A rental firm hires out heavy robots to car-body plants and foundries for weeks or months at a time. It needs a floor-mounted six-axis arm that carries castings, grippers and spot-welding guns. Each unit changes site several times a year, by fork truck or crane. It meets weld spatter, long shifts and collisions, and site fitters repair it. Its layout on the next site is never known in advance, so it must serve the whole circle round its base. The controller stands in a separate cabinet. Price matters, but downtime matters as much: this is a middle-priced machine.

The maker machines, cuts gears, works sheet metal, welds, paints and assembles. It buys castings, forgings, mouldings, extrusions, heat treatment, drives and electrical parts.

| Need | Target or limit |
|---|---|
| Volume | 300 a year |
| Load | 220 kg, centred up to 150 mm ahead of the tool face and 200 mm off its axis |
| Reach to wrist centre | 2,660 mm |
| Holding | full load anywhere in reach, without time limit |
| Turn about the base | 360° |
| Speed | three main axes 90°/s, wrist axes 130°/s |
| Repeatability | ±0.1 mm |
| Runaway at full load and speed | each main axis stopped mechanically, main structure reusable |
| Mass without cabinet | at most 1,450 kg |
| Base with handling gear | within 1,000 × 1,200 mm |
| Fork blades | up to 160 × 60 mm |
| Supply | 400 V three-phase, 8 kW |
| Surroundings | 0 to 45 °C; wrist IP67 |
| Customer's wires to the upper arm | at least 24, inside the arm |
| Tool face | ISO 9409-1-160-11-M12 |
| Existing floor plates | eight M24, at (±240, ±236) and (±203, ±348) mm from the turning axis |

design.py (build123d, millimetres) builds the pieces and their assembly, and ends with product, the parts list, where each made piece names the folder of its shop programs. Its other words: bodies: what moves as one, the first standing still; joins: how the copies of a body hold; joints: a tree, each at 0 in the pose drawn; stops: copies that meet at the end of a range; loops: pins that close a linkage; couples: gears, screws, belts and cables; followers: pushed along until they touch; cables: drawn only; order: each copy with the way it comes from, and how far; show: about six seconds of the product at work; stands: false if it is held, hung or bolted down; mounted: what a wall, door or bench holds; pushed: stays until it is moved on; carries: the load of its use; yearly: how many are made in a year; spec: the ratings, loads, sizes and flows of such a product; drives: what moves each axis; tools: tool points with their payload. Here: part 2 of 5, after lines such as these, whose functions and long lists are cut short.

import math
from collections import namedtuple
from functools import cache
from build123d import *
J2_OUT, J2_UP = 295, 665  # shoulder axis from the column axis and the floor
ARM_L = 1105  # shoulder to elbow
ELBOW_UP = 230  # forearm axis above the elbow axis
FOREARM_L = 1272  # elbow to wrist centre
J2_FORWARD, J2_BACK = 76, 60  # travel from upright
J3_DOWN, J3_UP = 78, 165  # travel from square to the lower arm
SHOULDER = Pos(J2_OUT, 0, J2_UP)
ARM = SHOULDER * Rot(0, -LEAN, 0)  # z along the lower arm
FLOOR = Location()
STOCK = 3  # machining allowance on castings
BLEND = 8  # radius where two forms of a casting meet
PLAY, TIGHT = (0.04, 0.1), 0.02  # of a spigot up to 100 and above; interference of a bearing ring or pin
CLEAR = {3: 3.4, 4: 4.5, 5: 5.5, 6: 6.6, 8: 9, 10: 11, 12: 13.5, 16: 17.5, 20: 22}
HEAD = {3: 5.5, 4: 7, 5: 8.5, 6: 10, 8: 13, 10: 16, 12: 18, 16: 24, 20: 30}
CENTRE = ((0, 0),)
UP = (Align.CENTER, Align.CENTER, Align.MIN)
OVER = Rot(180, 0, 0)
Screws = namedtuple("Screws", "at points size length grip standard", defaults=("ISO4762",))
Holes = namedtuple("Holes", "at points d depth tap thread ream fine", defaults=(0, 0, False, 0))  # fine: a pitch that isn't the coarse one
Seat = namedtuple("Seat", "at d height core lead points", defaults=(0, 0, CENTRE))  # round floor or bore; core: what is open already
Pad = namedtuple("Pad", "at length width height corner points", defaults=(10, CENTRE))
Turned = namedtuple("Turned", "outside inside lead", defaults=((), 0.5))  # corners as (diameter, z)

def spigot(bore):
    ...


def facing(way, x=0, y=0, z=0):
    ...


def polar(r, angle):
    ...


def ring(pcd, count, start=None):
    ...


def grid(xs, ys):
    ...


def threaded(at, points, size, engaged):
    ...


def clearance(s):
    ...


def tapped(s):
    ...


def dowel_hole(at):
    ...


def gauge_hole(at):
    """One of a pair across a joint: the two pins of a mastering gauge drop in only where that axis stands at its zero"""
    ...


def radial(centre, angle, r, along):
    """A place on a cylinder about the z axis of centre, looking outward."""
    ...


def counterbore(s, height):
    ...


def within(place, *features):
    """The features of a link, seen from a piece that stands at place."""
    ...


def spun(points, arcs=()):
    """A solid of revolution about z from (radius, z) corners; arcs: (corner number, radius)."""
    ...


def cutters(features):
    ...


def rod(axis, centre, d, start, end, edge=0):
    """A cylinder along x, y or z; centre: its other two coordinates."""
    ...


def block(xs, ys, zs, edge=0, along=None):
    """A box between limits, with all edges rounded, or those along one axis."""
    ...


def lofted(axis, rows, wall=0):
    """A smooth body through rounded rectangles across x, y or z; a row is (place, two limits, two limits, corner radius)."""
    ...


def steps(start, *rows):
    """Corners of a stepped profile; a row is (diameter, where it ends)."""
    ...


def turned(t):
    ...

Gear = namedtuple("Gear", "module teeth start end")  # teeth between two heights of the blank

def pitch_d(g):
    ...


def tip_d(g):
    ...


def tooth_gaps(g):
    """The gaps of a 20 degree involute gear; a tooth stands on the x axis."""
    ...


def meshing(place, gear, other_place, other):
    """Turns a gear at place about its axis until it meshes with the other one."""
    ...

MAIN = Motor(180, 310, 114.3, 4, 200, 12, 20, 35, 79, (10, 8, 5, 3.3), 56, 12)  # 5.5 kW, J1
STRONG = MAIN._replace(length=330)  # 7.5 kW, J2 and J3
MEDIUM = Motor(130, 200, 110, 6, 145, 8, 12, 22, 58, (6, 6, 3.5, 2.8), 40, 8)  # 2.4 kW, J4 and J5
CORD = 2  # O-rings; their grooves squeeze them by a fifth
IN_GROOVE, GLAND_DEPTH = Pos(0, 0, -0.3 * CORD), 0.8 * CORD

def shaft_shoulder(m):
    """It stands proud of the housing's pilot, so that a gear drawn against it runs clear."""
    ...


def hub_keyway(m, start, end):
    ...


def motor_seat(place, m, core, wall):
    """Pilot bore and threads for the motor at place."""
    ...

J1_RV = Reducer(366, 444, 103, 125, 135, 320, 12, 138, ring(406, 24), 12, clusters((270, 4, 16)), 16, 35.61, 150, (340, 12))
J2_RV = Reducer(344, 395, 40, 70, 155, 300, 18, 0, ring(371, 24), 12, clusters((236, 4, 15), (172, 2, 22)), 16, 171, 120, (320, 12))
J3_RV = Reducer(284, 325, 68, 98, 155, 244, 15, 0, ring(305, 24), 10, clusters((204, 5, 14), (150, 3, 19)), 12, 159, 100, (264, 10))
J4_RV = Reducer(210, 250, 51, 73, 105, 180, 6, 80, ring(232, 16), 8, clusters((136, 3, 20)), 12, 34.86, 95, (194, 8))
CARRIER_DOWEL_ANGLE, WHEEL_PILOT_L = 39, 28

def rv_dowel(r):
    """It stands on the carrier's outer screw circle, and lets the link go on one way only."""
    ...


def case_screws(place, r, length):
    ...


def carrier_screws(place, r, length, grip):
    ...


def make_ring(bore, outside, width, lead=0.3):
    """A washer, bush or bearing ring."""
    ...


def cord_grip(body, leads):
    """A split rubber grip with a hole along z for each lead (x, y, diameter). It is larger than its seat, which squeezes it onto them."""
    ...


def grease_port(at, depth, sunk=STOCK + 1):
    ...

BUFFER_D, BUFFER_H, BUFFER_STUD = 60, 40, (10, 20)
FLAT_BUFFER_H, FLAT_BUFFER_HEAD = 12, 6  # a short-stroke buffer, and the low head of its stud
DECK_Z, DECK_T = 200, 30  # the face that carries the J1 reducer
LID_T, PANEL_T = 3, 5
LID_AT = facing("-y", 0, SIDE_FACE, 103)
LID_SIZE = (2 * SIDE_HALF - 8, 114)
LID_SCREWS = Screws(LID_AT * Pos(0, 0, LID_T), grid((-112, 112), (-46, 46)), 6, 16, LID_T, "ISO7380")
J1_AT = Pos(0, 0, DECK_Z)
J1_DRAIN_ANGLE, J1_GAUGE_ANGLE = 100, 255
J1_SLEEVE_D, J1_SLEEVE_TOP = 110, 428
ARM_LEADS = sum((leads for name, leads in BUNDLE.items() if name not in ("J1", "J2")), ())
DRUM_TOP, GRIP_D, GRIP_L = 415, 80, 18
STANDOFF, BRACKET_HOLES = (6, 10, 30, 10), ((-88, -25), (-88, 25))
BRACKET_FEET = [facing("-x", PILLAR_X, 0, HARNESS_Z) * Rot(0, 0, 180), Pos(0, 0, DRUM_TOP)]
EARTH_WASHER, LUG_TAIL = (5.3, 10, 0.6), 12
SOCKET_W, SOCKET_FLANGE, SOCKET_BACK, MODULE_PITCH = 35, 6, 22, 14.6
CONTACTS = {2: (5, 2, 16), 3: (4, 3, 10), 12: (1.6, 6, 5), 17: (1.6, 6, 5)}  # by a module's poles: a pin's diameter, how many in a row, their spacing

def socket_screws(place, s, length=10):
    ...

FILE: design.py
@cache
def make_panel_socket(s):
    half, inner = s.screws / 2, (-SOCKET_W / 2 + 0.5, SOCKET_W / 2 - 0.5)
    with BuildPart() as socket:
        add(block((-22, 22), (-half - 6, half + 6), (0, SOCKET_FLANGE), 4, Axis.Z))
        add(block((-21, 21), (6 - half, half - 6), (SOCKET_FLANGE, 28), 5, Axis.Z))
        add(block(inner, (1 - s.cut / 2, s.cut / 2 - 1), (-SOCKET_BACK, 0), 3, Axis.Z))
        add(block(inner, (10 - half, half - 10), (14, 28), 3, Axis.Z), mode=Mode.SUBTRACT)
        for k, poles in enumerate(s.modules):
            d, row, spacing = CONTACTS[poles]
            with Locations((0, (k - (len(s.modules) - 1) / 2) * MODULE_PITCH, 14)):
                with Locations(GridLocations(spacing, 4, row, math.ceil(poles / row)).local_locations[:poles]):
                    Cylinder(d / 2, 10, align=UP)
        add(cutters([clearance(socket_screws(FLOOR, s))]), mode=Mode.SUBTRACT)
    return socket.part


def make_earth_lug():
    with BuildPart() as lug:
        with BuildSketch():
            with Locations((0, LUG_TAIL / 2)):
                SlotCenterToCenter(LUG_TAIL, 10, rotation=90)
            Circle(CLEAR[5] / 2, mode=Mode.SUBTRACT)
        extrude(amount=1)
    return lug.part


# The encoders' battery board stands on the inside of the side lid
BOARD_SIZE, BOARD_T, BOARD_HOLES, BOARD_POST = (120, 76), 1.6, grid((-55, 55), (-33, 33)), (3, 5.5, 10, 3)
BOARD_PLUG, CELL_X, CELL_Y = (0, -27, 9), -26, (20, -2)
BOARD_POSTS = [LID_AT * OVER * Pos(x, y) for x, y in BOARD_HOLES]
BOARD_AT = LID_AT * OVER * Pos(0, 0, BOARD_POST[2])
BOARD_SCREWS = Screws(BOARD_AT * Pos(0, 0, BOARD_T), BOARD_HOLES, 3, 6, BOARD_T)
LID_FEATURES = [threaded(OVER, BOARD_HOLES, 3, LID_T)]


def lid_outline():
    with BuildSketch() as lid:
        RectangleRounded(*LID_SIZE, 8)
        with Locations(LID_SCREWS.points):
            Circle(CLEAR[6] / 2, mode=Mode.SUBTRACT)
    return lid.sketch


def make_battery_lid():
    with BuildPart() as lid:
        extrude(lid_outline(), amount=LID_T)
        add(cutters(LID_FEATURES), mode=Mode.SUBTRACT)
    return lid.part


def make_battery_board():
    with BuildPart() as board:
        with BuildSketch():
            Rectangle(*BOARD_SIZE)
            with Locations(BOARD_HOLES):
                Circle(1.6, mode=Mode.SUBTRACT)
            with Locations([(CELL_X, y) for y in CELL_Y]):
                with Locations((2.75, 6), (49.25, -6)):  # pegs of the cell holders
                    Circle(1.3, mode=Mode.SUBTRACT)
        extrude(amount=BOARD_T)
    return board.part


# ---------------------------------------------------------------- J1 gearing
J1_WHEEL, J1_PINION = Gear(3, 99, 6, 38), Gear(3, 20, 47, 81)  # they hold J1 to a speed that the stop dog can absorb
J1_WHEEL_FACE, J1_WHEEL_PILOT, J1_WHEEL_WEB = 155, 136, 17
J1_WHEEL_BEARING = (130, 165, 18)  # 61826 in the turret's roof, so that the wheel lies between two bearings
J1_WHEEL_BEARING_AT = J1_AT * Pos(0, 0, J1_WHEEL_FACE + WHEEL_PILOT_L)
J1_WHEEL_BLANK = Turned(steps(0, (180, J1_WHEEL.start), (tip_d(J1_WHEEL), J1_WHEEL.end)), steps(0, (J1_WHEEL_PILOT, J1_WHEEL_WEB), (250, J1_WHEEL.end)))
J1_WHEEL_AT = J1_AT * Pos(0, 0, J1_WHEEL_FACE)
J1_WHEEL_SCREWS = Screws(J1_WHEEL_AT * Pos(0, 0, J1_WHEEL_WEB), ring(156, 8), 8, 30, J1_WHEEL_WEB)
J1_WHEEL_FEATURES = within(J1_WHEEL_AT, clearance(J1_WHEEL_SCREWS))
J1_INPUT_HOLES = within(J1_AT, tapped(J1_WHEEL_SCREWS))[0]
J1_MOTOR_ANGLE, J1_MOTOR_Z = 105, 442
J1_MOTOR_XY = polar((pitch_d(J1_WHEEL) + pitch_d(J1_PINION)) / 2, J1_MOTOR_ANGLE)
J1_MOTOR_AT = Pos(*J1_MOTOR_XY, J1_MOTOR_Z) * Rot(0, 0, J1_MOTOR_ANGLE + 180) * OVER
J1_ROTOR_AT = meshing(J1_MOTOR_AT, J1_PINION, J1_WHEEL_AT, J1_WHEEL)
J1_PINION_BLANK = Turned(steps(shaft_shoulder(MAIN), (52, J1_PINION.start), (tip_d(J1_PINION), J1_PINION.end)), steps(shaft_shoulder(MAIN), (MAIN.shaft, J1_PINION.end)))
J1_WASHER = (13.5, 45, 4)
J1_END_SCREW = Screws(J1_ROTOR_AT * Pos(0, 0, J1_PINION.end + J1_WASHER[2]), CENTRE, 12, 30, J1_PINION.end + J1_WASHER[2] - MAIN.shaft_l)


def make_j1_wheel():
    with BuildPart() as wheel:
        add(turned(J1_WHEEL_BLANK))
        add(tooth_gaps(J1_WHEEL), mode=Mode.SUBTRACT)
        add(cutters(J1_WHEEL_FEATURES), mode=Mode.SUBTRACT)
    return wheel.part


def wheel_bearing_seat(place, bearing, core):
    """The K7 bore that the bearing at place is drawn into; with 1 to spare behind it, the reducer alone locates the wheel."""
    return Seat(place * Pos(0, 0, bearing[2] + 1) * OVER, bearing[1] - TIGHT, bearing[2] + 1, core, 1)


def keyed_gear(blank, gear, motor):
    with BuildPart() as part:
        add(turned(blank))
        add(tooth_gaps(gear), mode=Mode.SUBTRACT)
        add(hub_keyway(motor, 0, gear.end), mode=Mode.SUBTRACT)
    return part.part


def make_j1_pinion():
    return keyed_gear(J1_PINION_BLANK, J1_PINION, MAIN)


# ---------------------------------------------------------------- balancer
# The spring is longest with the arm 19 degrees back. At 76 forward it is 167 shorter and pushes 47 kN on a lever of 172: 8.1 of J2's 12.2 kN m.
# Reaching over backwards it helps less, and the full load asks up to 7.9 kN m of the drive, or 8.8 at its full offset: over its rating and about half its peak, so for short spells only; after 10 s J2's brake holds it.
# That bends each pin with 2.7 kN m: 160 MPa in its shank, and 135 MPa on the bore that it is let into. Its screw only keeps it there.
# The spring goes on uncharged, when its plunger slides by hand, and is then filled through its valve. It is never the stop: it is 171 in where the arm meets
# the front buffer, 186 with that buffer half crushed and 200 with the lug on the bare abutment.
REAR_PIN, CRANK = (-298, 513), (175, -15)  # x and z on the turret, and on the lower arm
PIN_FACE, PIN_COLLAR, PIN_SHANK, PIN_SEAT = -240, 34, (56, 60), 14
EYE_T, EYE_OUTSIDE, EYE_SHANK = 45, 106, 64
EYE_BEARING, EYE_RACE = (60, 85, EYE_T), (68, 46)  # NA6912 with seals, in a P7 bore; the outside and width of its inner ring
PIN_END = PIN_COLLAR + EYE_RACE[1]
CAP_T = 10
REAR_EYE_L, FRONT_EYE_L, COLLAR_L, COLLAR_RECESS = 80, 112, 37, 12
BARREL_D, BARREL_L, PLUNGER_D, SPRING_STUD = 92, 312, 76, (20, 18)
SPRING_IN, SPRING_OUT, BARREL_FLOOR = 210, 10, 20  # its travel each way, and the barrel's closed end
REAR_PIN_AT, CRANK_PIN_AT = facing("-y", REAR_PIN[0], PIN_FACE, REAR_PIN[1]), facing("-y", CRANK[0], PIN_FACE, CRANK[1])
PIN = Turned(steps(-PIN_SHANK[1], (PIN_SHANK[0] + 3 * TIGHT, 0), (76, PIN_COLLAR), (EYE_BEARING[0] - 0.06, PIN_END)), steps(-PIN_SHANK[1], (CLEAR[20], PIN_SEAT), (HEAD[20] + 2, PIN_END)), 1)
PIN_SCREW = Screws(Pos(0, 0, PIN_SEAT), CENTRE, 20, 100, PIN_SEAT + PIN_SHANK[1] + 1)
CAP_SCREWS = Screws(Pos(0, 0, PIN_END + CAP_T - 6.5), ring(46, 4), 6, 16, CAP_T - 6.5)
PIN_FEATURES = [tapped(CAP_SCREWS)]
CAP = Turned(steps(0, (EYE_OUTSIDE - 2, CAP_T)), lead=2)
CAP_FEATURES = within(Pos(0, 0, PIN_END), counterbore(CAP_SCREWS, 7), clearance(CAP_SCREWS))
SPRING_Y = PIN_FACE - PIN_COLLAR - EYE_RACE[1] / 2
REAR_POINT, CRANK_POINT = Vector(REAR_PIN[0], SPRING_Y, REAR_PIN[1]), (ARM * Pos(CRANK[0], SPRING_Y, CRANK[1])).position
SPRING_L, SPRING_WAY = (CRANK_POINT - REAR_POINT).length, (CRANK_POINT - REAR_POINT).normalized()
REAR_EYE_AT = Plane(REAR_POINT, SPRING_WAY, (0, -1, 0)).location * Pos(0, 0, -EYE_T / 2)
FRONT_EYE_AT = Plane(CRANK_POINT, -SPRING_WAY, (0, -1, 0)).location * Pos(0, 0, -EYE_T / 2)
REAR_COLLAR_AT, FRONT_COLLAR_AT = REAR_EYE_AT * facing("+x", REAR_EYE_L, 0, EYE_T / 2), FRONT_EYE_AT * facing("+x", FRONT_EYE_L, 0, EYE_T / 2)
COLLAR_WEB = COLLAR_L - COLLAR_RECESS
PLUNGER_L = SPRING_L - REAR_EYE_L - FRONT_EYE_L - 2 * COLLAR_WEB - BARREL_FLOOR - SPRING_IN
COLLAR = Turned(steps(0, (BARREL_D + 6, COLLAR_L)), steps(0, (SPRING_STUD[0] + 1, COLLAR_WEB), (PLUNGER_D + 0.2, COLLAR_L)), 2)


def pin_core(place):
    return place * rod("z", (0, 0), PIN_SHANK[0] - 2 * STOCK, STOCK - PIN_SHANK[1], 20, 3)


def pin_seat(place):
    """The screw's thread is tapped right through."""
    floor, core = place * Pos(0, 0, -PIN_SHANK[1] - 1), PIN_SHANK[0] - 2 * STOCK
    return [Seat(place, 96, STOCK + 1, core), Seat(floor, PIN_SHANK[0], PIN_SHANK[1] + 1, lead=1), threaded(floor, CENTRE, PIN_SCREW.size, 34)]


def make_balancer_pin():
    with BuildPart() as pin:
        add(turned(PIN))
        add(cutters(PIN_FEATURES), mode=Mode.SUBTRACT)
    return pin.part


def make_pin_cap():
    with BuildPart() as cap:
        add(turned(CAP))
        add(cutters(CAP_FEATURES), mode=Mode.SUBTRACT)
    return cap.part


def make_balancer_collar():
    return turned(COLLAR)


def eye_outline(length):
    with BuildSketch() as eye:
        Circle(EYE_OUTSIDE / 2)
        Rectangle(length, EYE_SHANK, align=(Align.MIN, Align.CENTER))
        fillet([v for v in eye.vertices() if 30 < v.X < EYE_OUTSIDE / 2 - 1], 14)
    return eye.sketch


def eye_features(length):
    return [Seat(Pos(0, 0, -1), EYE_BEARING[1] - 3 * TIGHT, EYE_T + 1, lead=1), threaded(facing("+x", length, 0, EYE_T / 2), CENTRE, *SPRING_STUD)]


def balancer_eye(length):
    with BuildPart() as eye:
        extrude(eye_outline(length), amount=EYE_T)
        add(cutters(eye_features(length)), mode=Mode.SUBTRACT)
    return eye.part


def make_rear_eye():
    return balancer_eye(REAR_EYE_L)


def make_front_eye():
    return balancer_eye(FRONT_EYE_L)


def make_eye_bearing_outer():  # with its needles and seals
    return make_ring(EYE_RACE[0] + 0.06, *EYE_BEARING[1:])


def make_eye_bearing_inner():
    return make_ring(EYE_BEARING[0], *EYE_RACE)


def make_spring_barrel():
    stud = COLLAR_WEB + SPRING_STUD[1]
    with BuildPart() as barrel:
        add(turned(Turned(steps(-stud, (SPRING_STUD[0], 0), (PLUNGER_D, COLLAR_RECESS + 1), (BARREL_D, BARREL_L - 26), (BARREL_D - 5, BARREL_L - 20), (BARREL_D, BARREL_L)), lead=1.5)))
        add(rod("z", (0, 0), PLUNGER_D + 0.1, BARREL_FLOOR, BARREL_L), mode=Mode.SUBTRACT)
        add(facing("-y", 0, 6 - BARREL_D / 2, COLLAR_RECESS + 7) * make_ring(5, 9, 7), mode=Mode.SUBTRACT)  # filling valve
    return barrel.part


def make_spring_plunger():  # the rod and its guard sleeve as one
    return turned(Turned(steps(-COLLAR_WEB - SPRING_STUD[1], (SPRING_STUD[0], 0), (PLUNGER_D, PLUNGER_L)), lead=1.5))


# ---------------------------------------------------------------- turret
TURRET_Z = DECK_Z + J1_RV.rear
RIM_D, RIM_TOP, ROOF_T = 500, 350, 14
RING_D, RING_Y, MOUTH_D, MOUTH_Y = 412, (-95, -35), 284, 135
J2_FACE, J2_MOTOR_Y = -165, 42
NECK = ((TURRET_Z + 4, 45, 215, -128, 205, 50), (400, 55, 285, -112, 182, 45), (470, 72, 362, -98, 154, 36), (540, 100, 412, -90, 134, 26), (620, 150, 424, -86, 126, 20))
HORN = ((-306, -236, -150, 472, 572, 26), (-230, -234, -128, 428, 598, 26), (-130, -212, -100, 352, 650, 26), (-10, -168, -74, 352, 706, 26), (150, -128, -50, 380, 755, 22))
HORN_WINDOW, HORN_BOSS_D, HORN_BOSS_BACK = (-125, 472, 80), 92, -146
TURRET_WALL = 11
PEG_X, PEG_D, PEG_L = 300, 42, 58
PEG_SHANK, PEG_SUNK, PEG_BOSS, PEG_BLOCK_TOP = 52, 96, 94, 430
PEG_POCKET = ((196, 250), (-26, 26), (RIM_TOP + 18, PEG_BLOCK_TOP + 14))  # keeps the peg's block from being massive
PEG = Turned(steps(-PEG_SUNK, (spigot(PEG_SHANK), -2)) + steps(4, (PEG_D, PEG_L)), steps(-PEG_SUNK, (CLEAR[12], PEG_L - 13), (HEAD[12] + 2, PEG_L)), 1)
PEG_AT = facing("-z", PEG_X, 0, TURRET_Z)
PEG_SCREW = Screws(PEG_AT * Pos(0, 0, PEG_L - 13), CENTRE, 12, 160, PEG_L - 13 + PEG_SUNK)
J1_SEAL = (J1_SLEEVE_D, 130, 12)
J1_SEAL_AT = facing("-z", z=DRUM_TOP)
J1_CASE_SCREWS = case_screws(J1_AT, J1_RV, 45)
J1_CASE_SCREWS = J1_CASE_SCREWS._replace(points=tuple(p for p in J1_RV.case_holes if math.dist((p[0], -p[1]), J1_MOTOR_XY) > 60))
J1_OPEN_HOLES = tuple(p for p in J1_CASE_SCREWS.points if p[1] > 150 and p[0] > -60)  # drilled through the drum
J2_CASE_AT = SHOULDER * facing("+y", y=J2_FACE)
J2_CASE_SCREWS = case_screws(J2_CASE_AT, J2_RV, 50)
J2_ROTOR_AT = J2_CASE_AT * Pos(0, 0, J2_MOTOR_Y - J2_FACE) * OVER
J2_MOTOR_AT = J2_ROTOR_AT * Rot(0, 0, 90)
J2_LUG_ANGLE, J2_LUG_R, J2_LUG_T, OVERRUN = 61, 238, 64, 1.5  # the arm's lug meets a buffer just past each end of travel
# The drive's peak torque and the loaded arm's weight press a buffer of J2 with 106 kN at most. So it stands over the ring, on an abutment with a buttress behind and a tie rib
# in front: 70 MPa across the root and 230 in its fillet, and 180 in the arm's lug. The controller's safe limits stop the arm at speed; a buffer takes 1 kJ, half speed with full load
BUFFER_Y, STOP_HALF = -78, BUFFER_D / 2 - 1
ABUTMENT_Y, ABUTMENT_SLOPE = (RING_Y[0] + 1, -42, 0), 48  # one side, where the rib begins, and the other side; toward the motor it falls at 45 degrees, from that far beside the buffer
BUTTRESS, TIE_RIB = ((32, 0), (32, -30), (-20, -72), (-160, -122)), ((-80, 130), (-62, 130), (0, 0))


def stop_place(centre, angle, side, radius, y, lug, height=BUFFER_H, overrun=OVERRUN):
    """The foot of the buffer that a lug meets when it has turned to angle; side: 1 if it comes anticlockwise."""
    return centre * Rot(0, -angle - side * overrun, 0) * Pos(radius, y, side * (lug / 2 + height)) * (OVER if side > 0 else Rot(0, 0, 0))


J2_BUFFERS = [stop_place(SHOULDER, J2_LUG_ANGLE + turn, side, J2_LUG_R, BUFFER_Y, J2_LUG_T) for turn, side in ((J2_BACK, 1), (-J2_FORWARD, -1))]
TURRET_PLUGS = [Pos(-140, 40, DRUM_TOP + 20), facing("-y", 0, -218, 385), *[J2_ROTOR_AT * OVER * Pos(0, side * 106) for side in (1, -1)]]
SIDE_PADS, SIDE_PAD_Z = ((68, 116, 200), (-200, 90, 40)), 343  # on both sides of the rim: the middle of each, its length, and where its root lies
NECK_PADS = ((128, 156, 500), (100, 186, 425))
J2_GAUGE_BOSS, PEDESTAL_PAD = radial(SHOULDER * facing("+y"), -J2_LUG_ANGLE, RING_D / 2 + 2, -20), J1_MOTOR_AT * facing("-x", -96, -30, 36)
HARNESS_LUG, CLAMP_H, CLAMP_W = SHOULDER * Rot(0, -135, 0) * facing("+x", 200, 52), 46, 22  # its clamp holds the near end of the J2 loop
CLAMP_SCREWS = Screws(HARNESS_LUG * Pos(0, 0, CLAMP_H), ((-31, 0), (31, 0)), 6, 60, CLAMP_H)
CLAMP_WAY = HARNESS_LUG * facing("-y", 0, CLAMP_W / 2, CLAMP_H / 2)

TURRET_FEATURES = [
    Seat(facing("-z", z=TURRET_Z), RIM_D + 10, STOCK + 1, J1_RV.body - 12),
    Seat(facing("-z", z=TURRET_Z + 12), J1_RV.body, 12, J1_RV.body - 12, 1),
    wheel_bearing_seat(J1_WHEEL_BEARING_AT, J1_WHEEL_BEARING, J1_SLEEVE_D + 4),
    Seat(J1_SEAL_AT, J1_SEAL[1], J1_SEAL[2] + 1, J1_SLEEVE_D + 4, 1),
    Seat(PEG_AT, PEG_BOSS + 6, STOCK + 1, PEG_SHANK - 2 * STOCK),
    Seat(PEG_AT * Pos(0, 0, -PEG_SUNK), PEG_SHANK, PEG_SUNK, lead=0.5),
    Pad(J1_MOTOR_AT * OVER, 186, 186, STOCK + 1, 27),
    *motor_seat(J1_MOTOR_AT, MAIN, 100, 8),
    Seat(J2_CASE_AT * Pos(0, 0, J2_RV.rear) * OVER, RING_D + 4, STOCK + 1, J2_RV.body - 2 * STOCK),
    Seat(J2_CASE_AT * Pos(0, 0, J2_RV.rear + 30) * OVER, J2_RV.body, 30, J2_RV.body - 2 * STOCK, 1),
    Seat(J2_MOTOR_AT * OVER, 250, STOCK + 1, 106),
    *motor_seat(J2_MOTOR_AT, STRONG, 106, 35),
    *pin_seat(REAR_PIN_AT),
    tapped(J1_CASE_SCREWS._replace(points=tuple(p for p in J1_CASE_SCREWS.points if p not in J1_OPEN_HOLES))),
    tapped(J1_CASE_SCREWS._replace(points=J1_OPEN_HOLES))._replace(depth=DRUM_TOP - TURRET_Z + 1),
    tapped(J2_CASE_SCREWS), tapped(PEG_SCREW), tapped(CLAMP_SCREWS), threaded(BRACKET_FEET[1], BRACKET_HOLES, STANDOFF[0], STANDOFF[3]),
    *[threaded(place, CENTRE, *BUFFER_STUD) for place in J2_BUFFERS],
    *[f for place, depth in zip(TURRET_PLUGS, (38, 46, 38, 38)) for f in grease_port(place, depth)],
    *[threaded(facing(way, x, side * (RIM_D / 2 + 4), SIDE_PAD_Z), ((-32, 0), (32, 0)), 10, 12) for x, *_ in SIDE_PADS for way, side in (("+y", 1), ("-y", -1))],
    *[threaded(facing("+y", *pad), ((-14, 0), (14, 0)), 6, 6) for pad in NECK_PADS],
    *[threaded(facing("+y", p.X, ABUTMENT_Y[2], p.Z), CENTRE, 10, 12) for place in J2_BUFFERS for p in [(place * Pos(-46, 0, -40)).position]],
    gauge_hole(radial(FLOOR, J1_GAUGE_ANGLE, RIM_D / 2, TURRET_Z + 12)), gauge_hole(J2_GAUGE_BOSS),
    threaded(PEDESTAL_PAD, ((0, -15), (0, 15)), 6, 8),
]


def abutment_plate(place, corners, start, end):
    """A plate square to J2 between two values of y, drawn about the foot of the buffer at place."""
    foot = Plane(place)
    with BuildPart() as plate:
        with BuildSketch(Plane((foot.origin.X, start, foot.origin.Z), foot.x_dir, -foot.y_dir)):
            Polygon(*corners, align=None)
        extrude(amount=end - start, dir=(0, 1, 0))
        split(bisect_by=Plane(foot.origin + Vector(0, ABUTMENT_SLOPE, 0), z_dir=foot.x_dir + Vector(0, 1, 0)), keep=Keep.BOTTOM)
    return plate.part


@cache
def turret_casting():
    about_j2 = SHOULDER * facing("+y")
    shell = about_j2 * spun([(0, RING_Y[0] - STOCK), (RING_D / 2, RING_Y[0] - STOCK), (RING_D / 2, RING_Y[1]), (MOUTH_D / 2 + 14, MOUTH_Y - 25), (MOUTH_D / 2, MOUTH_Y), (0, MOUTH_Y)], [(2, 60), (3, 60), (4, 6)])
    drum = spun([(0, TURRET_Z - STOCK), (RIM_D / 2, TURRET_Z - STOCK), (RIM_D / 2, RIM_TOP), (J1_RV.flange / 2, RIM_TOP), (J1_RV.flange / 2 - 2, DRUM_TOP), (0, DRUM_TOP)], [(2, 6), (3, 12), (4, 6)])
    pedestal = J1_MOTOR_AT * block((-92, 92), (-92, 92), (-STOCK, J1_MOTOR_Z - RIM_TOP + 8), 26, Axis.Z)
    arm_room = rod("y", (J2_OUT, J2_UP), RING_D + 12, -200, RING_Y[0] - STOCK)
    with BuildPart() as turret:
        add(lofted("z", NECK))
        add(lofted("x", HORN))
        for x, z in ((-245, 594), (-105, 652)):  # pads on its back; the horn's room runs on under them
            add(block((x - 26, x + 26), (-190 + (x + 245) * 0.3, -150 + (x + 245) * 0.3), (z - 22, z + 8), 5))
        add(rod("y", REAR_PIN, HORN_BOSS_D, PIN_FACE - STOCK, HORN_BOSS_BACK, 5))
        add([arm_room, pin_core(REAR_PIN_AT)], mode=Mode.SUBTRACT)
        add(lofted("z", NECK, TURRET_WALL) & block((0, 500), (-200, 300), (TURRET_Z + 20, 600)), mode=Mode.SUBTRACT)
        add(lofted("x", HORN, TURRET_WALL) & block((-250, 100), (-300, 0), (0, 800)), mode=Mode.SUBTRACT)
        add(rod("y", (REAR_PIN[0] + 72, REAR_PIN[1] + 6), 44, -178, -110, 8), mode=Mode.SUBTRACT)  # core window of the horn
        add(rod("y", HORN_WINDOW[:2], HORN_WINDOW[2], -260, -150), mode=Mode.SUBTRACT)
        add(rod("x", (30, 470), 76, 30, 120), mode=Mode.SUBTRACT)  # core window of the neck
        add([shell, drum, pedestal])
        add(block((RIM_D / 2 - 76, PEG_X + PEG_BOSS / 2 + 1), (-PEG_BOSS / 2 - 1, PEG_BOSS / 2 + 1), (TURRET_Z + 5, PEG_BLOCK_TOP), 32, Axis.Z))
        add(block((PEG_X, PEG_X + 84), (-20, 20), (PEG_BLOCK_TOP - 42, PEG_BLOCK_TOP - 4), 4))  # nose
        add([rod("z", (PEG_X, 0), PEG_BOSS, TURRET_Z - STOCK, TURRET_Z + 40), block((RIM_D / 2 - 5, PEG_X), (-18, 18), (TURRET_Z - STOCK, RIM_TOP))])
        add(PEG_AT * rod("z", (0, 0), PEG_SHANK - 2 * STOCK, STOCK - PEG_SUNK, 20, 3), mode=Mode.SUBTRACT)
        for (x, length, root), side in grid(SIDE_PADS, (1, -1)):
            add(block((x - length / 2, x + length / 2), (side * root, side * (RIM_D / 2 + 4)), (TURRET_Z + 1, SIDE_PAD_Z + 18), 4))
        add(HARNESS_LUG * block((-44, 44), (-32, 32), (-56, 0), 6))
        fillet(turret.edges(Select.NEW), BLEND)
        for place in J2_BUFFERS:
            add(abutment_plate(place, (*BUTTRESS, (-80, 0)), *ABUTMENT_Y[:2]))
            fillet([e for e in turret.edges(Select.NEW) if abs(Plane(place).to_local_coords(e.center()).Z) < 0.01], BLEND)
            add(abutment_plate(place, BUTTRESS + TIE_RIB, *ABUTMENT_Y[1:]))
            add(place * spun([(0, 0), (BUFFER_D / 2, 0), (BUFFER_D / 2, -20), (8, -46), (0, -46)]))
        for x, y, z in NECK_PADS:
            add(block((x - 26, x + 26), (y - 20, y), (z - 13, z + 13), 8, Axis.Y))
        add([J2_GAUGE_BOSS * rod("z", (0, 0), 28, -24, 0, 3), PEDESTAL_PAD * block((-13, 13), (-30, 30), (-8, 0), 8, Axis.Z)])
        add(rod("z", (PEG_X, 0), 36, PEG_BLOCK_TOP - 5, TURRET_Z + PEG_SUNK + 35, 4))  # over the peg's screw
        add(block(*PEG_POCKET, 12), mode=Mode.SUBTRACT)
        add(rod("z", (TURRET_PLUGS[0].position.X, TURRET_PLUGS[0].position.Y), 34, DRUM_TOP - 5, TURRET_PLUGS[0].position.Z + STOCK))
        room = J1_RV.body / 2 - 6
        add(rod("z", (0, 0), J1_SEAL[1] + 20, DRUM_TOP - 5, DRUM_TOP + 6, 3))
        boss, bore, foot = J1_WHEEL_BEARING[1] / 2 + 16, J1_WHEEL_BEARING[1] / 2 - STOCK, J1_WHEEL_BEARING_AT.position.Z
        roof = [(boss + 4, DRUM_TOP - ROOF_T), (boss, foot), (bore, foot), (bore, foot + J1_WHEEL_BEARING[2] - 2), (J1_SLEEVE_D / 2 + 2, foot + J1_WHEEL_BEARING[2] - 2), (J1_SLEEVE_D / 2 + 2, DRUM_TOP + 20)]
        add(spun([(0, 300), (room, 300), (room, DRUM_TOP - ROOF_T), *roof, (0, DRUM_TOP + 20)], [(2, 10)]), mode=Mode.SUBTRACT)
        add(J1_MOTOR_AT * spun([(0, -5), (50, -5), (50, 25), (68, 25), (68, 80), (48, 100), (0, 100)]), mode=Mode.SUBTRACT)
        bore, wall = J2_RV.body / 2 - STOCK, J2_MOTOR_Y - 34
        grease = [(0, -110), (bore, -110), (bore, RING_Y[0] + 29), (bore + 7, RING_Y[0] + 29), (bore + 7, -4), (bore - 10, wall), (53, wall), (53, J2_MOTOR_Y + STOCK)]
        mouth = [(122, J2_MOTOR_Y + STOCK), (122, J2_MOTOR_Y - 6), (164, J2_MOTOR_Y - 6), (MOUTH_D / 2 - 3, MOUTH_Y - 28), (MOUTH_D / 2 - 13, MOUTH_Y - 8), (MOUTH_D / 2 - 13, MOUTH_Y + 30), (0, MOUTH_Y + 30)]
        add(about_j2 * spun(grease + mouth), mode=Mode.SUBTRACT)
    return turret.part


def make_turret():
    with BuildPart() as turret:
        add(turret_casting())
        add(cutters(TURRET_FEATURES), mode=Mode.SUBTRACT)
    return turret.part


def make_harness_clamp():
    with BuildPart() as clamp:
        add(block((-38, 38), (-CLAMP_W / 2, CLAMP_W / 2), (0, CLAMP_H), 3, Axis.Z))
        for x, y, d in ARM_LEADS:
            add(rod("y", (x, CLAMP_H / 2 + y), d, -CLAMP_W, CLAMP_W), mode=Mode.SUBTRACT)
        add(cutters(within(HARNESS_LUG, clearance(CLAMP_SCREWS))), mode=Mode.SUBTRACT)
    return clamp.part


def make_stop_peg():
    return turned(PEG)


# ---------------------------------------------------------------- lower arm (z along it, x forward)
HUB_D, TOP_D, ARM_WALL = 356, 326, 10
FRONT_EDGE = ((248, 20), (238, 280), (221, 520), (202, 755), (181, 940))
REAR_EDGE = ((-130, 965), (-92, 842), (-72, 668), (-78, 450), (-104, 250))
# z; y of the inner and the outer face; x where the rear and the front bevel leave the outer face
ARM_ROWS = ((-200, -150, -270, -120, 215), (10, -150, -360, -80, 200), (220, -157, -425, -36, 165), (430, -186, -458, -14, 154), (648, -215, -464, -10, 146),
            (862, -238, -440, -40, 128), (1075, -249, -384, -112, 108), (1305, -246, -304, -130, 100))
BEVELS = 0.8, 0.42  # fall of the rear and the front bevel
STEP = ((-260, 560), (-52, 345), (60, 232), (165, 168), (222, 88), (290, 48))  # the overhang under which the balancer swings
STEP_FILLET = 30  # in the corner under it, where the arm's box necks down to the hub
ARM_ROOT_WALL, ARM_ROOT_TOP = 20, 460  # the walls round that neck, and the height from which they thin out
HUB_FLOOR, HUB_RECESS, HUB_COVER_D, HUB_COVER_GAP = -205, 280, 292, 2
CRANK_BOSS = 2 * PIN_SHANK[0]  # it stands in the hub's recess, so that the balancer's pin has 28 of iron all round; its press fit strains that with 110 MPa
J3_FACE, SCOOP_FLOOR, SCOOP_D = -290, -332, 268
TONGUE, TONGUE_SLOPE = (-22, 920, 50), 36  # the hole in the ramp that leads out of the scoop
DIAMOND, WINDOW = (66, 392, 80, 124), (62, 134, 74)
WINDOWS = ((52, -182, 372, 5), (42, -238, 812, -8))  # in the inner wall, for the harness: the middle of each, and its tilt
WINDOW_GRIP_L = 32
WINDOW_GRIPS = [facing(way, x, y, z) * Rot(0, 0, 90 + side * turn) for (x, y, z, turn), way, side in zip(WINDOWS, ("-y", "+y"), (1, -1))]
ARM_PADS, ARM_PAD_H = ((46, -447, 818, 96), (82, -463, 514, 96), (78, -442, 300, 56)), 6
J2_CARRIER_AT = facing("+y", y=J2_FACE) * Rot(0, 0, 60)  # the pin's boss stands between two groups of its screws
J2_CARRIER_SCREWS = carrier_screws(J2_CARRIER_AT, J2_RV, 60, J2_FACE - HUB_FLOOR)
J3_CARRIER_AT = facing("+y", y=J3_FACE, z=ARM_L)
J3_CARRIER_SCREWS = carrier_screws(J3_CARRIER_AT, J3_RV, 50, J3_FACE - SCOOP_FLOOR - 9)
HUB_CAP = (100, 10)
HUB_FLOOR_AT, HUB_COVER_HOLES = facing("-y", y=HUB_FLOOR), ((0, -126), (0, 126))
HUB_POSTS = [HUB_FLOOR_AT * Pos(x, y) for x, y in HUB_COVER_HOLES]
HUB_COVER_AT = facing("-y", y=HUB_FLOOR - STANDOFF[2])
HUB_COVER_SCREWS = Screws(HUB_COVER_AT * Pos(0, 0, LID_T), HUB_COVER_HOLES, 6, 12, LID_T, "ISO7380")
J3_LUG_ANGLE, J3_LUG_R, J3_LUG_T, J3_BUFFER_Y, J3_ABUTMENT = 58, 196, 50, -214, 46
# A thick arc on the inner wall roots the lug of J2, and one the abutments of J3: radii, angles, y of its root and its face; the angles of its holes, for further stops
STOP_ARCS = {0: ((208, 268), (30, 100), (-168, -142), (36, 46, 76, 86, 96)), ARM_L: ((167, 225), (250, 312), (-254, -232), (266, 274, 282, 290, 298))}
LUG_FLARE, LUG_WEB = 22, ((227, 249), (40, 82), (-238, -160))  # the root of J2's lug, and a web behind it from wall to wall
# Folded down, the wrist's gear cover comes close to this arm. So the front stop of J3 has the flat buffer and little overrun, and the faces of its abutment and of the lug are milled
J3_FRONT_OVERRUN, J3_FRONT_ABUTMENT, STOP_CUTTER = 0.5, 78, 20
J3_REAR_STOP = stop_place(Pos(0, 0, ARM_L), J3_LUG_ANGLE + J3_UP, 1, J3_LUG_R, J3_BUFFER_Y, J3_LUG_T)
J3_FRONT_STOP = stop_place(Pos(0, 0, ARM_L), J3_LUG_ANGLE - J3_DOWN, -1, J3_LUG_R, J3_BUFFER_Y, J3_LUG_T, FLAT_BUFFER_H, J3_FRONT_OVERRUN)
ARM_PLUG = facing("-y", 0, SCOOP_FLOOR, ARM_L)


def stop_face(place):
    """The cut of an end mill along the face at place, where a buffer stands or strikes."""
    width, depth = STOP_CUTTER + 2, BUFFER_D + 2
    return Pad(place * facing("+y", 0, -depth / 2, width / 2), BUFFER_D + STOP_CUTTER, width, depth, STOP_CUTTER / 2)


ARM_FEATURES = [
    Seat(J2_CARRIER_AT * Pos(0, 0, 13), J2_RV.body + 6, 6, J2_RV.carrier - 2 * STOCK),
    Seat(J2_CARRIER_AT, J2_RV.carrier, 13, HUB_CAP[0] - 2 * STOCK, 1),
    Seat(J3_CARRIER_AT, J3_RV.carrier, 10, 0, 1),
    Seat(HUB_FLOOR_AT, 232, STOCK + 1, HUB_CAP[0] - 2 * STOCK),
    Seat(J2_CARRIER_SCREWS.at, 36, STOCK + 1, points=tuple(p for p in J2_RV.out_holes if math.hypot(*p) > 100)),
    Seat(HUB_FLOOR_AT, 24, STOCK + 1, points=HUB_COVER_HOLES),
    Seat(facing("-y", y=HUB_FLOOR + HUB_CAP[1]), HUB_CAP[0], HUB_CAP[1], HUB_CAP[0] - 2 * STOCK, 1),
    *[Pad(facing("-y", x, y - ARM_PAD_H, z), length + 8, 38, STOCK + 1) for x, y, z, length in ARM_PADS],
    *pin_seat(CRANK_PIN_AT),
    stop_face(J3_FRONT_STOP),
    counterbore(J3_CARRIER_SCREWS, 14),
    clearance(J2_CARRIER_SCREWS), clearance(J3_CARRIER_SCREWS),
    *[threaded(place, CENTRE, STANDOFF[0], STANDOFF[3]) for place in HUB_POSTS],
    *[threaded(place, CENTRE, *BUFFER_STUD) for place in (J3_REAR_STOP, J3_FRONT_STOP)],
    *grease_port(ARM_PLUG, 48),
    dowel_hole(J2_CARRIER_AT * rv_dowel(J2_RV)), dowel_hole(J3_CARRIER_AT * rv_dowel(J3_RV)),
    gauge_hole(radial(facing("+y"), -J2_LUG_ANGLE, J2_LUG_R + STOP_HALF, BUFFER_Y)), gauge_hole(radial(facing("+y", z=ARM_L), -J3_LUG_ANGLE, TOP_D / 2, J3_FACE + 16)),
    *[threaded(facing("+y", y=ys[1], z=z), tuple(polar(sum(radii) / 2, -angle) for angle in holes), 8, 8) for z, (radii, _, ys, holes) in STOP_ARCS.items()],
    threaded(facing("+y", 44, -160, 286), ((-44, 0), (0, 0), (44, 0)), 6, 16),  # for a cable clip
    *[threaded(facing("-y", x, y - ARM_PAD_H, z), ((-length / 2 + 16, 0), (length / 2 - 16, 0)), 6, 8) for x, y, z, length in ARM_PADS],
]


def arm_outline(wall, root_wall):
    """The arm from the side: a hub at each end, joined by edges that bow forward."""
    hub, top = HUB_D / 2 - wall, TOP_D / 2 - wall
    wall_at = lambda z: root_wall if z < ARM_ROOT_TOP else wall
    at_top = lambda angle: (polar(top, angle)[0], ARM_L + polar(top, angle)[1])
    with BuildSketch(Plane.XZ) as side:
        with BuildLine():
            nose = (FRONT_EDGE[0][0] - root_wall - 14, -48 + wall)
            Spline(*[(x - wall_at(z), z) for x, z in FRONT_EDGE], at_top(8), tangents=((-0.03, 1), polar(1, 98)))
            ThreePointArc(at_top(8), at_top(100), at_top(192))
            Spline(at_top(192), *[(x + wall_at(z), z) for x, z in REAR_EDGE], polar(hub, 170), tangents=(polar(1, 282), polar(1, 260)))
            ThreePointArc(polar(hub, 170), polar(hub, 240), polar(hub, 308))
            Line(polar(hub, 308), nose)
            TangentArc(nose, (FRONT_EDGE[0][0] - root_wall, FRONT_EDGE[0][1]), tangent=Vector(nose) - Vector(polar(hub, 308)))
        make_face()
    return side.sketch


def arm_body(wall, root_wall):
    """The outline, cut to the bowed inner face and to the outer face with its two bevels."""
    with BuildPart() as across:
        for z, inner, outer, rear, front in ARM_ROWS:
            with BuildSketch(Plane.XY.offset(z)) as section:
                y, fall = outer + wall, 110
                low = [min(y + fall * bevel, inner - wall - 6) for bevel in BEVELS]
                corners = [(rear - fall, low[0]), (rear, y), (front, y), (front + fall, low[1])]
                Polygon(*corners, (front + fall, inner - wall), (rear - fall, inner - wall), align=None)
                fillet([v for v in section.vertices() if abs(v.Y - y) < 0.01], 24)
        loft()
        extrude(arm_outline(wall, root_wall), amount=600, mode=Mode.INTERSECT)
    return across.part


def arm_step(wall):
    with BuildPart() as step:
        with BuildSketch(Plane.XZ.offset(-PIN_FACE + STOCK - wall)):
            with BuildLine():
                edge = Spline(*[(x + 0.6 * wall, z + 0.9 * wall) for x, z in STEP])
                Polyline(edge @ 1, (320, -260), (-300, -260), edge @ 0)
            make_face()
        extrude(amount=300)
        fillet(step.edges().filter_by(GeomType.BSPLINE).sort_by(Axis.Y)[-1], STEP_FILLET + wall)
    return step.part


def arm_tongue(wall):
    x, z, _ = TONGUE
    with BuildPart() as tongue:
        with BuildSketch(Plane.XZ.offset(-SCOOP_FLOOR - wall)) as outline:
            Polygon((x - 32 - wall, z - 52 - wall), (x + 44 + wall, z - 52 - wall), (108 + wall, ARM_L - 60), (-112 - wall, ARM_L - 60), align=None)
            fillet(outline.vertices().group_by(Axis.Y)[0], 34 + wall)
        extrude(amount=200)
        split(bisect_by=Plane(Pos(0, SCOOP_FLOOR, ARM_L - 96) * Rot(90 - TONGUE_SLOPE, 0, 0)).offset(-wall))
    return tongue.part


def window(x, z, width, height, waist, turn=0):
    """A window with pointed ends; waist: the length of its straight sides."""
    with BuildSketch(Plane.XZ) as opening:
        with Locations(Location((x, z, 0), turn)):
            sides = [(width / 2, -waist / 2), (width / 2, waist / 2)] if waist else [(width / 2, 0)]
            Polygon((0, -height / 2), *sides, (0, height / 2), *[(-a, -b) for a, b in sides], align=None)
        fillet(opening.vertices(), 10)
    return opening.sketch


def arc_pad(z, radii, angles, ys):
    """Part of a ring about the joint at z."""
    with BuildPart() as pad:
        with BuildSketch(Plane.XZ.offset(-ys[1]).shift_origin((0, ys[1], z))) as arc:
            Circle(radii[1])
            Circle(radii[0], mode=Mode.SUBTRACT)
            Polygon((0, 0), *[polar(2 * radii[1], angle) for angle in angles], align=None, mode=Mode.INTERSECT)
            fillet(arc.vertices(), 8)
        extrude(amount=ys[1] - ys[0])
    return pad.part


def j2_lug():
    """A piece of its arc that rises between two parallel faces, and flares into the arc at its root."""
    (inner, outer), angles, (_, face), _ = STOP_ARCS[0]
    half, foot, tip = J2_LUG_T / 2, J2_LUG_T / 2 + LUG_FLARE, BUFFER_Y + STOP_HALF
    with BuildPart() as lug:
        with BuildSketch(Plane.YZ.rotated((0, -J2_LUG_ANGLE, 0))) as side:
            Polygon((face - 4, -foot), (face, -foot), (face + LUG_FLARE, -half), (tip, -half), (tip, half), (face + LUG_FLARE, half), (face, foot), (face - 4, foot), align=None)
            fillet(side.vertices().group_by(Axis.X)[2], 25)
        extrude(amount=outer + 10)
        add(arc_pad(0, (inner + 1, outer - 1), angles, (face - 4, tip + 1)), mode=Mode.INTERSECT)
    return lug.part


@cache
def arm_casting():
    with BuildPart() as room:
        add(arm_body(ARM_WALL, ARM_ROOT_WALL))
        add(arm_step(ARM_ROOT_WALL), mode=Mode.SUBTRACT)
        add(rod("y", (0, 0), HUB_D - 20, -500, 0), mode=Mode.SUBTRACT)
        add(block((-300, 300), (-500, 0), (-300, 45)), mode=Mode.SUBTRACT)
        add(rod("y", (0, ARM_L), TOP_D - 18, -500, 0), mode=Mode.SUBTRACT)
        add(block((-300, 300), (-500, 0), (ARM_L - 70, ARM_L + 300)), mode=Mode.SUBTRACT)
        add(arm_tongue(ARM_WALL), mode=Mode.SUBTRACT)
    with BuildPart() as arm:
        add(arm_body(0, 0))
        add(arm_step(0), mode=Mode.SUBTRACT)
        fillet(arm.edges(Select.NEW), BLEND)
        add(rod("y", CRANK, 132, -400, PIN_FACE - STOCK), mode=Mode.SUBTRACT)
        for x, y, z, length in ARM_PADS:
            add(block((x - length / 2, x + length / 2), (y - ARM_PAD_H - STOCK, y + 16), (z - 15, z + 15), 12, Axis.Y))
            fillet(arm.edges(Select.NEW), BLEND / 2)
        add([room.part, pin_core(CRANK_PIN_AT)], mode=Mode.SUBTRACT)
        for z, (radii, angles, ys, _) in STOP_ARCS.items():
            add(arc_pad(z, radii, angles, ys))
        add([arc_pad(0, *LUG_WEB), j2_lug()])
        for place, ends in ((J3_REAR_STOP, (-J3_ABUTMENT, 0)), (J3_FRONT_STOP, (-J3_FRONT_ABUTMENT, STOCK))):
            side = 1 if Plane(place).y_dir.Y > 0 else -1
            add(place * block((-STOP_HALF, STOP_HALF), (side * STOP_HALF, -side * (J3_BUFFER_Y + 256)), ends, 6, Axis.Z))
        recess = rod("y", (0, 0), HUB_RECESS, -260, HUB_FLOOR - STOCK, 3) + rod("y", (0, 0), HUB_COVER_D + 2 * HUB_COVER_GAP, -260, HUB_COVER_AT.position.Y + HUB_COVER_GAP)
        add(recess - rod("y", CRANK, CRANK_BOSS, -270, HUB_FLOOR), mode=Mode.SUBTRACT)
        add(rod("y", (0, 0), HUB_CAP[0] - 2 * STOCK, -260, -100), mode=Mode.SUBTRACT)
        add(rod("y", (0, 0), J2_RV.carrier - 2 * STOCK, J2_FACE + STOCK, -100), mode=Mode.SUBTRACT)
        add(rod("y", (158, -72), 32, -178, -100, 8), mode=Mode.SUBTRACT)  # keeps the nose from being massive
        add(rod("y", (0, ARM_L), J3_RV.body + 10, J3_FACE + 10, -200, 4), mode=Mode.SUBTRACT)
        add(rod("y", (0, ARM_L), J3_RV.carrier - 2 * STOCK, J3_FACE + STOCK, -200), mode=Mode.SUBTRACT)
        add(rod("y", (0, ARM_L), SCOOP_D, -500, SCOOP_FLOOR, 8), mode=Mode.SUBTRACT)
        fillet(arm.edges(Select.NEW), BLEND)
        add(arm_tongue(0), mode=Mode.SUBTRACT)
        add(rod("y", TONGUE[:2], TONGUE[2], -450, -345), mode=Mode.SUBTRACT)
        extrude(Pos(0, -400, 0) * window(*DIAMOND, 0), amount=100, dir=(0, -1, 0), mode=Mode.SUBTRACT)
        for x, _, z, turn in WINDOWS:
            extrude(Pos(0, -280, 0) * window(x, z, *WINDOW, turn), amount=140, dir=(0, 1, 0), mode=Mode.SUBTRACT)
    return arm.part


def make_lower_arm():
    with BuildPart() as arm:
        add(arm_casting())
        add(cutters(ARM_FEATURES), mode=Mode.SUBTRACT)
    return arm.part


@cache
def make_window_grip():
    half, end = WINDOW[0] / 2, WINDOW_GRIP_L / 2
    lips = [block((-30, 30), (-half - 4, half + 4), (side * (end - 5), side * end), 2) for side in (1, -1)]
    return cord_grip(block((-30, 30), (-half - 1, half + 1), (3 - end, end - 3)) + lips, ARM_LEADS)


def hub_cover_outline():
    with BuildSketch() as cover:
        Circle(HUB_COVER_D / 2)
        with Locations(CRANK):  # it fits round the boss of the balancer's pin
            Circle(CRANK_BOSS / 2 + HUB_COVER_GAP, mode=Mode.SUBTRACT)
        fillet([v for v in cover.vertices() if math.dist((v.X, v.Y), CRANK) > CRANK_BOSS / 2], 4)
        with Locations(HUB_COVER_SCREWS.points):
            Circle(CLEAR[6] / 2, mode=Mode.SUBTRACT)
    return cover.sketch


def make_hub_cover():
    with BuildPart() as cover:
        extrude(hub_cover_outline(), amount=LID_T)
    return cover.part


# ---------------------------------------------------------------- J4 gearing (x along the forearm)
WRIST_PINION, J4_WHEEL = Gear(2.5, 28, 36, 64), Gear(2.5, 88, 6, 32)
PINION_WASHER = (8.4, 30, 2)
PINION_SEAT = MEDIUM.shaft_l + 0.5
WRIST_PINION_BLANK = Turned(steps(shaft_shoulder(MEDIUM), (42, WRIST_PINION.start), (tip_d(WRIST_PINION), WRIST_PINION.end)), steps(shaft_shoulder(MEDIUM), (MEDIUM.shaft, PINION_SEAT), (34, WRIST_PINION.end)))
END_SCREW = Screws(Pos(0, 0, PINION_SEAT + PINION_WASHER[2]), CENTRE, 8, 20, PINION_WASHER[2] + 0.5, "ISO7380")
J4_FACE, J4_MOTOR_X, J4_MOTOR_ANGLE = 306, 85, 15
J4_AT = facing("-x", J4_FACE)
J4_WHEEL_FACE, J4_WHEEL_PILOT, J4_WHEEL_WEB = 152, 76, 18
J4_WHEEL_BEARING = (70, 90, 10)  # 61814 in the elbow's wall
J4_WHEEL_BEARING_AT = J4_AT * Pos(0, 0, J4_WHEEL_FACE + WHEEL_PILOT_L)
J4_WHEEL_BLANK = Turned(steps(0, (114, J4_WHEEL.start), (tip_d(J4_WHEEL), J4_WHEEL.end)), steps(0, (J4_WHEEL_PILOT, J4_WHEEL_WEB), (186, J4_WHEEL.end)))
J4_WHEEL_AT = J4_AT * Pos(0, 0, J4_WHEEL_FACE)
J4_WHEEL_SCREWS = Screws(J4_WHEEL_AT * Pos(0, 0, J4_WHEEL_WEB), ring(94, 8), 6, 30, J4_WHEEL_WEB)
J4_WHEEL_FEATURES = within(J4_WHEEL_AT, clearance(J4_WHEEL_SCREWS))
J4_INPUT_HOLES = within(J4_AT, tapped(J4_WHEEL_SCREWS))[0]
J4_MOTOR_YZ = polar((pitch_d(J4_WHEEL) + pitch_d(WRIST_PINION)) / 2, J4_MOTOR_ANGLE)
J4_MOTOR_AT = facing("+x", J4_MOTOR_X, *J4_MOTOR_YZ) * Rot(0, 0, 90)
J4_ROTOR_AT = meshing(J4_MOTOR_AT, WRIST_PINION, J4_WHEEL_AT, J4_WHEEL)


def make_wrist_pinion():
    return keyed_gear(WRIST_PINION_BLANK, WRIST_PINION, MEDIUM)


def make_j4_wheel():
    with BuildPart() as wheel:
        add(turned(J4_WHEEL_BLANK))
        add(tooth_gaps(J4_WHEEL), mode=Mode.SUBTRACT)
        add(cutters(J4_WHEEL_FEATURES), mode=Mode.SUBTRACT)
    return wheel.part


# ---------------------------------------------------------------- ring housing, hub and tube
ELBOW_FRONT = J4_FACE - J4_RV.front
# The loaded forearm tilts J4 with 4 kN m. A crossed roller ring takes that: it is rated for 11.8 kN m running and 19.7 standing
J4_BEARING, J4_ROLLERS = (160, 295, 35), 227.5
RING_HOUSING_D, RING_HOUSING_L, RING_REGISTER = 300, 55, 4
RING_RELIEF = (245, 3)  # diameter and depth: only the outer ring stands on the housing, and the inner ring and the seals run clear
RING_HOUSING_AT = facing("+x", ELBOW_FRONT)
J4_BEARING_AT = RING_HOUSING_AT * Pos(0, 0, RING_HOUSING_L)
RING_SCREWS = Screws(J4_BEARING_AT * Pos(0, 0, J4_BEARING[2]), ring(272, 16), 10, 110, RING_HOUSING_L + J4_BEARING[2])
J4_BEARING_SCREWS = Screws(J4_BEARING_AT * Pos(0, 0, 11) * OVER, ring(184, 16, 0), 10, 40, J4_BEARING[2] - 11)
J4_CASE_SCREWS = case_screws(J4_AT, J4_RV, 35)
RING_TOP = RING_HOUSING_L + RING_REGISTER
# The roller ring centres the reducer's carrier, so it has no play in the housing or on the hub, nor has the hub in the carrier. The case alone has play: on the bench
# it is set true to the turning carrier within 0.01 by a dial gauge, and only then are its screws tightened
RING_HOUSING = Turned(steps(0, (RING_HOUSING_D, RING_TOP)), steps(0, (J4_RV.body, RING_HOUSING_L - RING_RELIEF[1]), (RING_RELIEF[0], RING_HOUSING_L), (J4_BEARING[1] - TIGHT, RING_TOP)))
RING_FEATURES = [
    Holes(Pos(0, 0, RING_HOUSING_L), RING_SCREWS.points, CLEAR[RING_SCREWS.size], RING_HOUSING_L + 1),
    *within(RING_HOUSING_AT, tapped(J4_CASE_SCREWS)), gauge_hole(radial(FLOOR, 90, RING_HOUSING_D / 2, RING_HOUSING_L / 2)),
]
HUB_L, HUB_WEB, HUB_BORE, J4_HUB_D = 82, 52, 160, 240
J4_HUB_AT = facing("+x", J4_FACE)
HUB_SHOULDER = ELBOW_FRONT + RING_HOUSING_L + J4_BEARING[2] - J4_FACE
J4_SLEEVE_D, J4_SLEEVE_END = 60, 72
J4_HUB = Turned(steps(-4, (J4_RV.hollow + TIGHT, 0), (J4_BEARING[0] + TIGHT, HUB_SHOULDER), (210, HUB_SHOULDER + 4), (J4_HUB_D, HUB_L)),
                steps(-4, (J4_SLEEVE_D, HUB_WEB - GLAND_DEPTH), (J4_SLEEVE_D + 4 * CORD, HUB_WEB), (HUB_BORE, HUB_L)), 1)
J4_CARRIER_SCREWS = carrier_screws(J4_AT, J4_RV, 70, HUB_WEB)
J4_SLEEVE_AT = J4_HUB_AT * Pos(0, 0, HUB_WEB + 8) * OVER
J4_SLEEVE_L = J4_FACE + HUB_WEB + 8 - J4_SLEEVE_END
J4_SLEEVE = Turned(steps(0, (96, 8), (spigot(J4_SLEEVE_D), J4_SLEEVE_L)), steps(0, (50, J4_SLEEVE_L)), 1.5)
J4_SLEEVE_SCREWS = Screws(J4_SLEEVE_AT * OVER, ring(80, 4), 5, 16, 8)
J4_SLEEVE_FEATURES = within(J4_SLEEVE_AT, clearance(J4_SLEEVE_SCREWS))
FORK_ROOT = -530
TUBE_AT = J4_HUB_AT * Pos(0, 0, HUB_L)

TUBE_L, TUBE_FLANGE, TUBE_DS, TUBE_BORE, FORK_PILOT = FOREARM_L + FORK_ROOT - J4_FACE - HUB_L, 18, (180, 163), 146, 156
TUBE_LAND = TUBE_FLANGE + 8  # from each flange's face to where the taper begins
TUBE = Turned(steps(-6, (spigot(HUB_BORE), 0), (232, TUBE_FLANGE), (TUBE_DS[0], TUBE_LAND)) + steps(TUBE_L - TUBE_LAND, (TUBE_DS[1], TUBE_L - TUBE_FLANGE), (212, TUBE_L), (spigot(FORK_PILOT), TUBE_L + 6)),
              steps(-6, (TUBE_BORE, TUBE_L + 6)))
TUBE_ROOT_SCREWS = Screws(TUBE_AT * Pos(0, 0, TUBE_FLANGE), ring(208, 16), 10, 40, TUBE_FLANGE)
TUBE_END_SCREWS = Screws(TUBE_AT * Pos(0, 0, TUBE_L - TUBE_FLANGE) * OVER, ring(192, 12), 10, 40, TUBE_FLANGE)
TUBE_DOWELS = [TUBE_AT * Pos(104, 0, 0), TUBE_AT * Pos(96, 0, TUBE_L)]

# The wrist's leads are gripped where they enter the elbow and at the tube's far end. Between the grips lie 1.8 m of them, most of it in a loose coil,
# which J4 winds and unwinds by one of its four turns; each as (x, y, diameter)
WRIST_LEADS = {"J5": ((-6, -8, 10), (6, -8, 7)), "J6": ((-5, 8, 7), (5, 8, 6))}
COIL_R, COIL_TURNS, COIL_PITCH, COIL_START = 42, 4, 50, 82
LEADS_ASIDE = Pos(33, -COIL_R) * Rot(0, 0, 90)
TUBE_GRIP_AT, TUBE_GRIP_L = TUBE_AT * Pos(0, 0, TUBE_L - 24), 24

HUB_FEATURES = within(J4_HUB_AT, clearance(J4_CARRIER_SCREWS), tapped(J4_SLEEVE_SCREWS), tapped(TUBE_ROOT_SCREWS), tapped(J4_BEARING_SCREWS), dowel_hole(TUBE_DOWELS[0]),
                      dowel_hole(J4_AT * rv_dowel(J4_RV)), gauge_hole(radial(J4_HUB_AT, 90, J4_HUB_D / 2, HUB_L - 18)))
TUBE_FEATURES = within(TUBE_AT, clearance(TUBE_ROOT_SCREWS), clearance(TUBE_END_SCREWS), dowel_hole(TUBE_DOWELS[0] * OVER), dowel_hole(TUBE_DOWELS[1]))


def drilled(profile, features):
    with BuildPart() as part:
        add(turned(profile))
        add(cutters(features), mode=Mode.SUBTRACT)
    return part.part


def make_ring_housing():
    return drilled(RING_HOUSING, RING_FEATURES)


def make_j4_bearing_outer():  # each ring with its half of the rollers and seals
    _, outside, width = J4_BEARING
    return drilled(Turned(steps(0, (outside, width)), steps(0, (J4_ROLLERS + 0.1, width))), within(J4_BEARING_AT, clearance(RING_SCREWS)))


def make_j4_bearing_inner():
    bore, _, width = J4_BEARING
    return drilled(Turned(steps(0, (J4_ROLLERS - 0.1, width)), steps(0, (bore, width))), within(J4_BEARING_AT, clearance(J4_BEARING_SCREWS), counterbore(J4_BEARING_SCREWS, 12)))


def make_j4_hub():
    return drilled(J4_HUB, HUB_FEATURES)


def make_j4_sleeve():
    return drilled(J4_SLEEVE, J4_SLEEVE_FEATURES)


def make_forearm_tube():
    return drilled(TUBE, TUBE_FEATURES)


def make_tube_grip():
    return cord_grip(turned(Turned(steps(0, (TUBE_BORE + 4, TUBE_GRIP_L)), lead=3)), [(*tuple((LEADS_ASIDE * Pos(x, y)).position)[:2], d) for x, y, d in sum(WRIST_LEADS.values(), ())])


# ---------------------------------------------------------------- elbow housing
ELBOW_DRUM_D, ELBOW_BAND_D, ELBOW_BELL_D, BELL_MOUTH, ELBOW_WALL = 300, 316, 326, -20, 10
DECK_Y, DECK_END = 50, 78
DECK_OPENING = ((-130, DECK_END - 16), (0, 80), (-42, 104))  # under the motor cover
ELBOW_BACK = ((-200, -56, 30, -46, 46, 42), (-160, -98, 40, -84, 86, 60), (-85, -122, 44, -112, 114, 74), (10, -132, 44, -122, 122, 78), (110, -136, 44, -124, 128, 78))
J3_CASE_AT = facing("+y", y=J3_FACE, z=-ELBOW_UP)
J3_CASE_SCREWS = case_screws(J3_CASE_AT, J3_RV, 50)
J3_MOTOR_Y = -12
J3_NECK_R, J3_PAD_RELIEF = 66, ((0, 100), (-40, 40), (16, 44))  # the motor's pad stands on a neck, and is relieved behind each side so that only its corners are thick
J3_ROTOR_AT = J3_CASE_AT * Pos(0, 0, J3_MOTOR_Y - J3_FACE) * OVER
J3_MOTOR_AT = J3_ROTOR_AT * Rot(0, 0, -90)
J4_SLEEVE_SEAL = (J4_SLEEVE_D, 80, 8)
J4_SLEEVE_SEAL_AT = facing("+x", J4_MOTOR_X + 13)
COVER_ROWS = ((DECK_Y, -150, 196, -64, 138, 26), (222, -134, 186, -46, 121, 24))
COVER_TOP, COVER_WALL = 230, 5
COVER_SCREWS = Screws(facing("+y", y=DECK_Y + 8), tuple((x, -z) for x, z in ((-110, -77), (36, -77), (-164, 0), (-164, 76))), 6, 16, 8)
POST_AT, POST_H, POST_T = Pos(140, -66, 150) * Rot(90, 0, 0) * Pos(0, 0, -15), 66, 30
POST_SCREWS = Screws(Pos(140, -66, 150 + POST_H), ((-10, 0), (10, 0)), 8, 80, POST_H)
POST_FEATURES = within(POST_AT, clearance(POST_SCREWS), threaded(POST_SCREWS.at, ((-32, 0), (32, 0)), 6, 8))
# Grease ports: three of J4, the last into a sump, and the outlet of J3, whose inlet is in the lower arm
ELBOW_PLUGS, J4_SUMP = [facing("-z", 226, 0, -196), facing("-y", 165, -152, 42), facing("+y", 176, 92, -128), facing("+x", 175, -122, -175)], (176, -118)
ELBOW_PAD, BELL_BOSS = facing("-y", 58, -140, 43), facing("+x", 172, -40, -210)
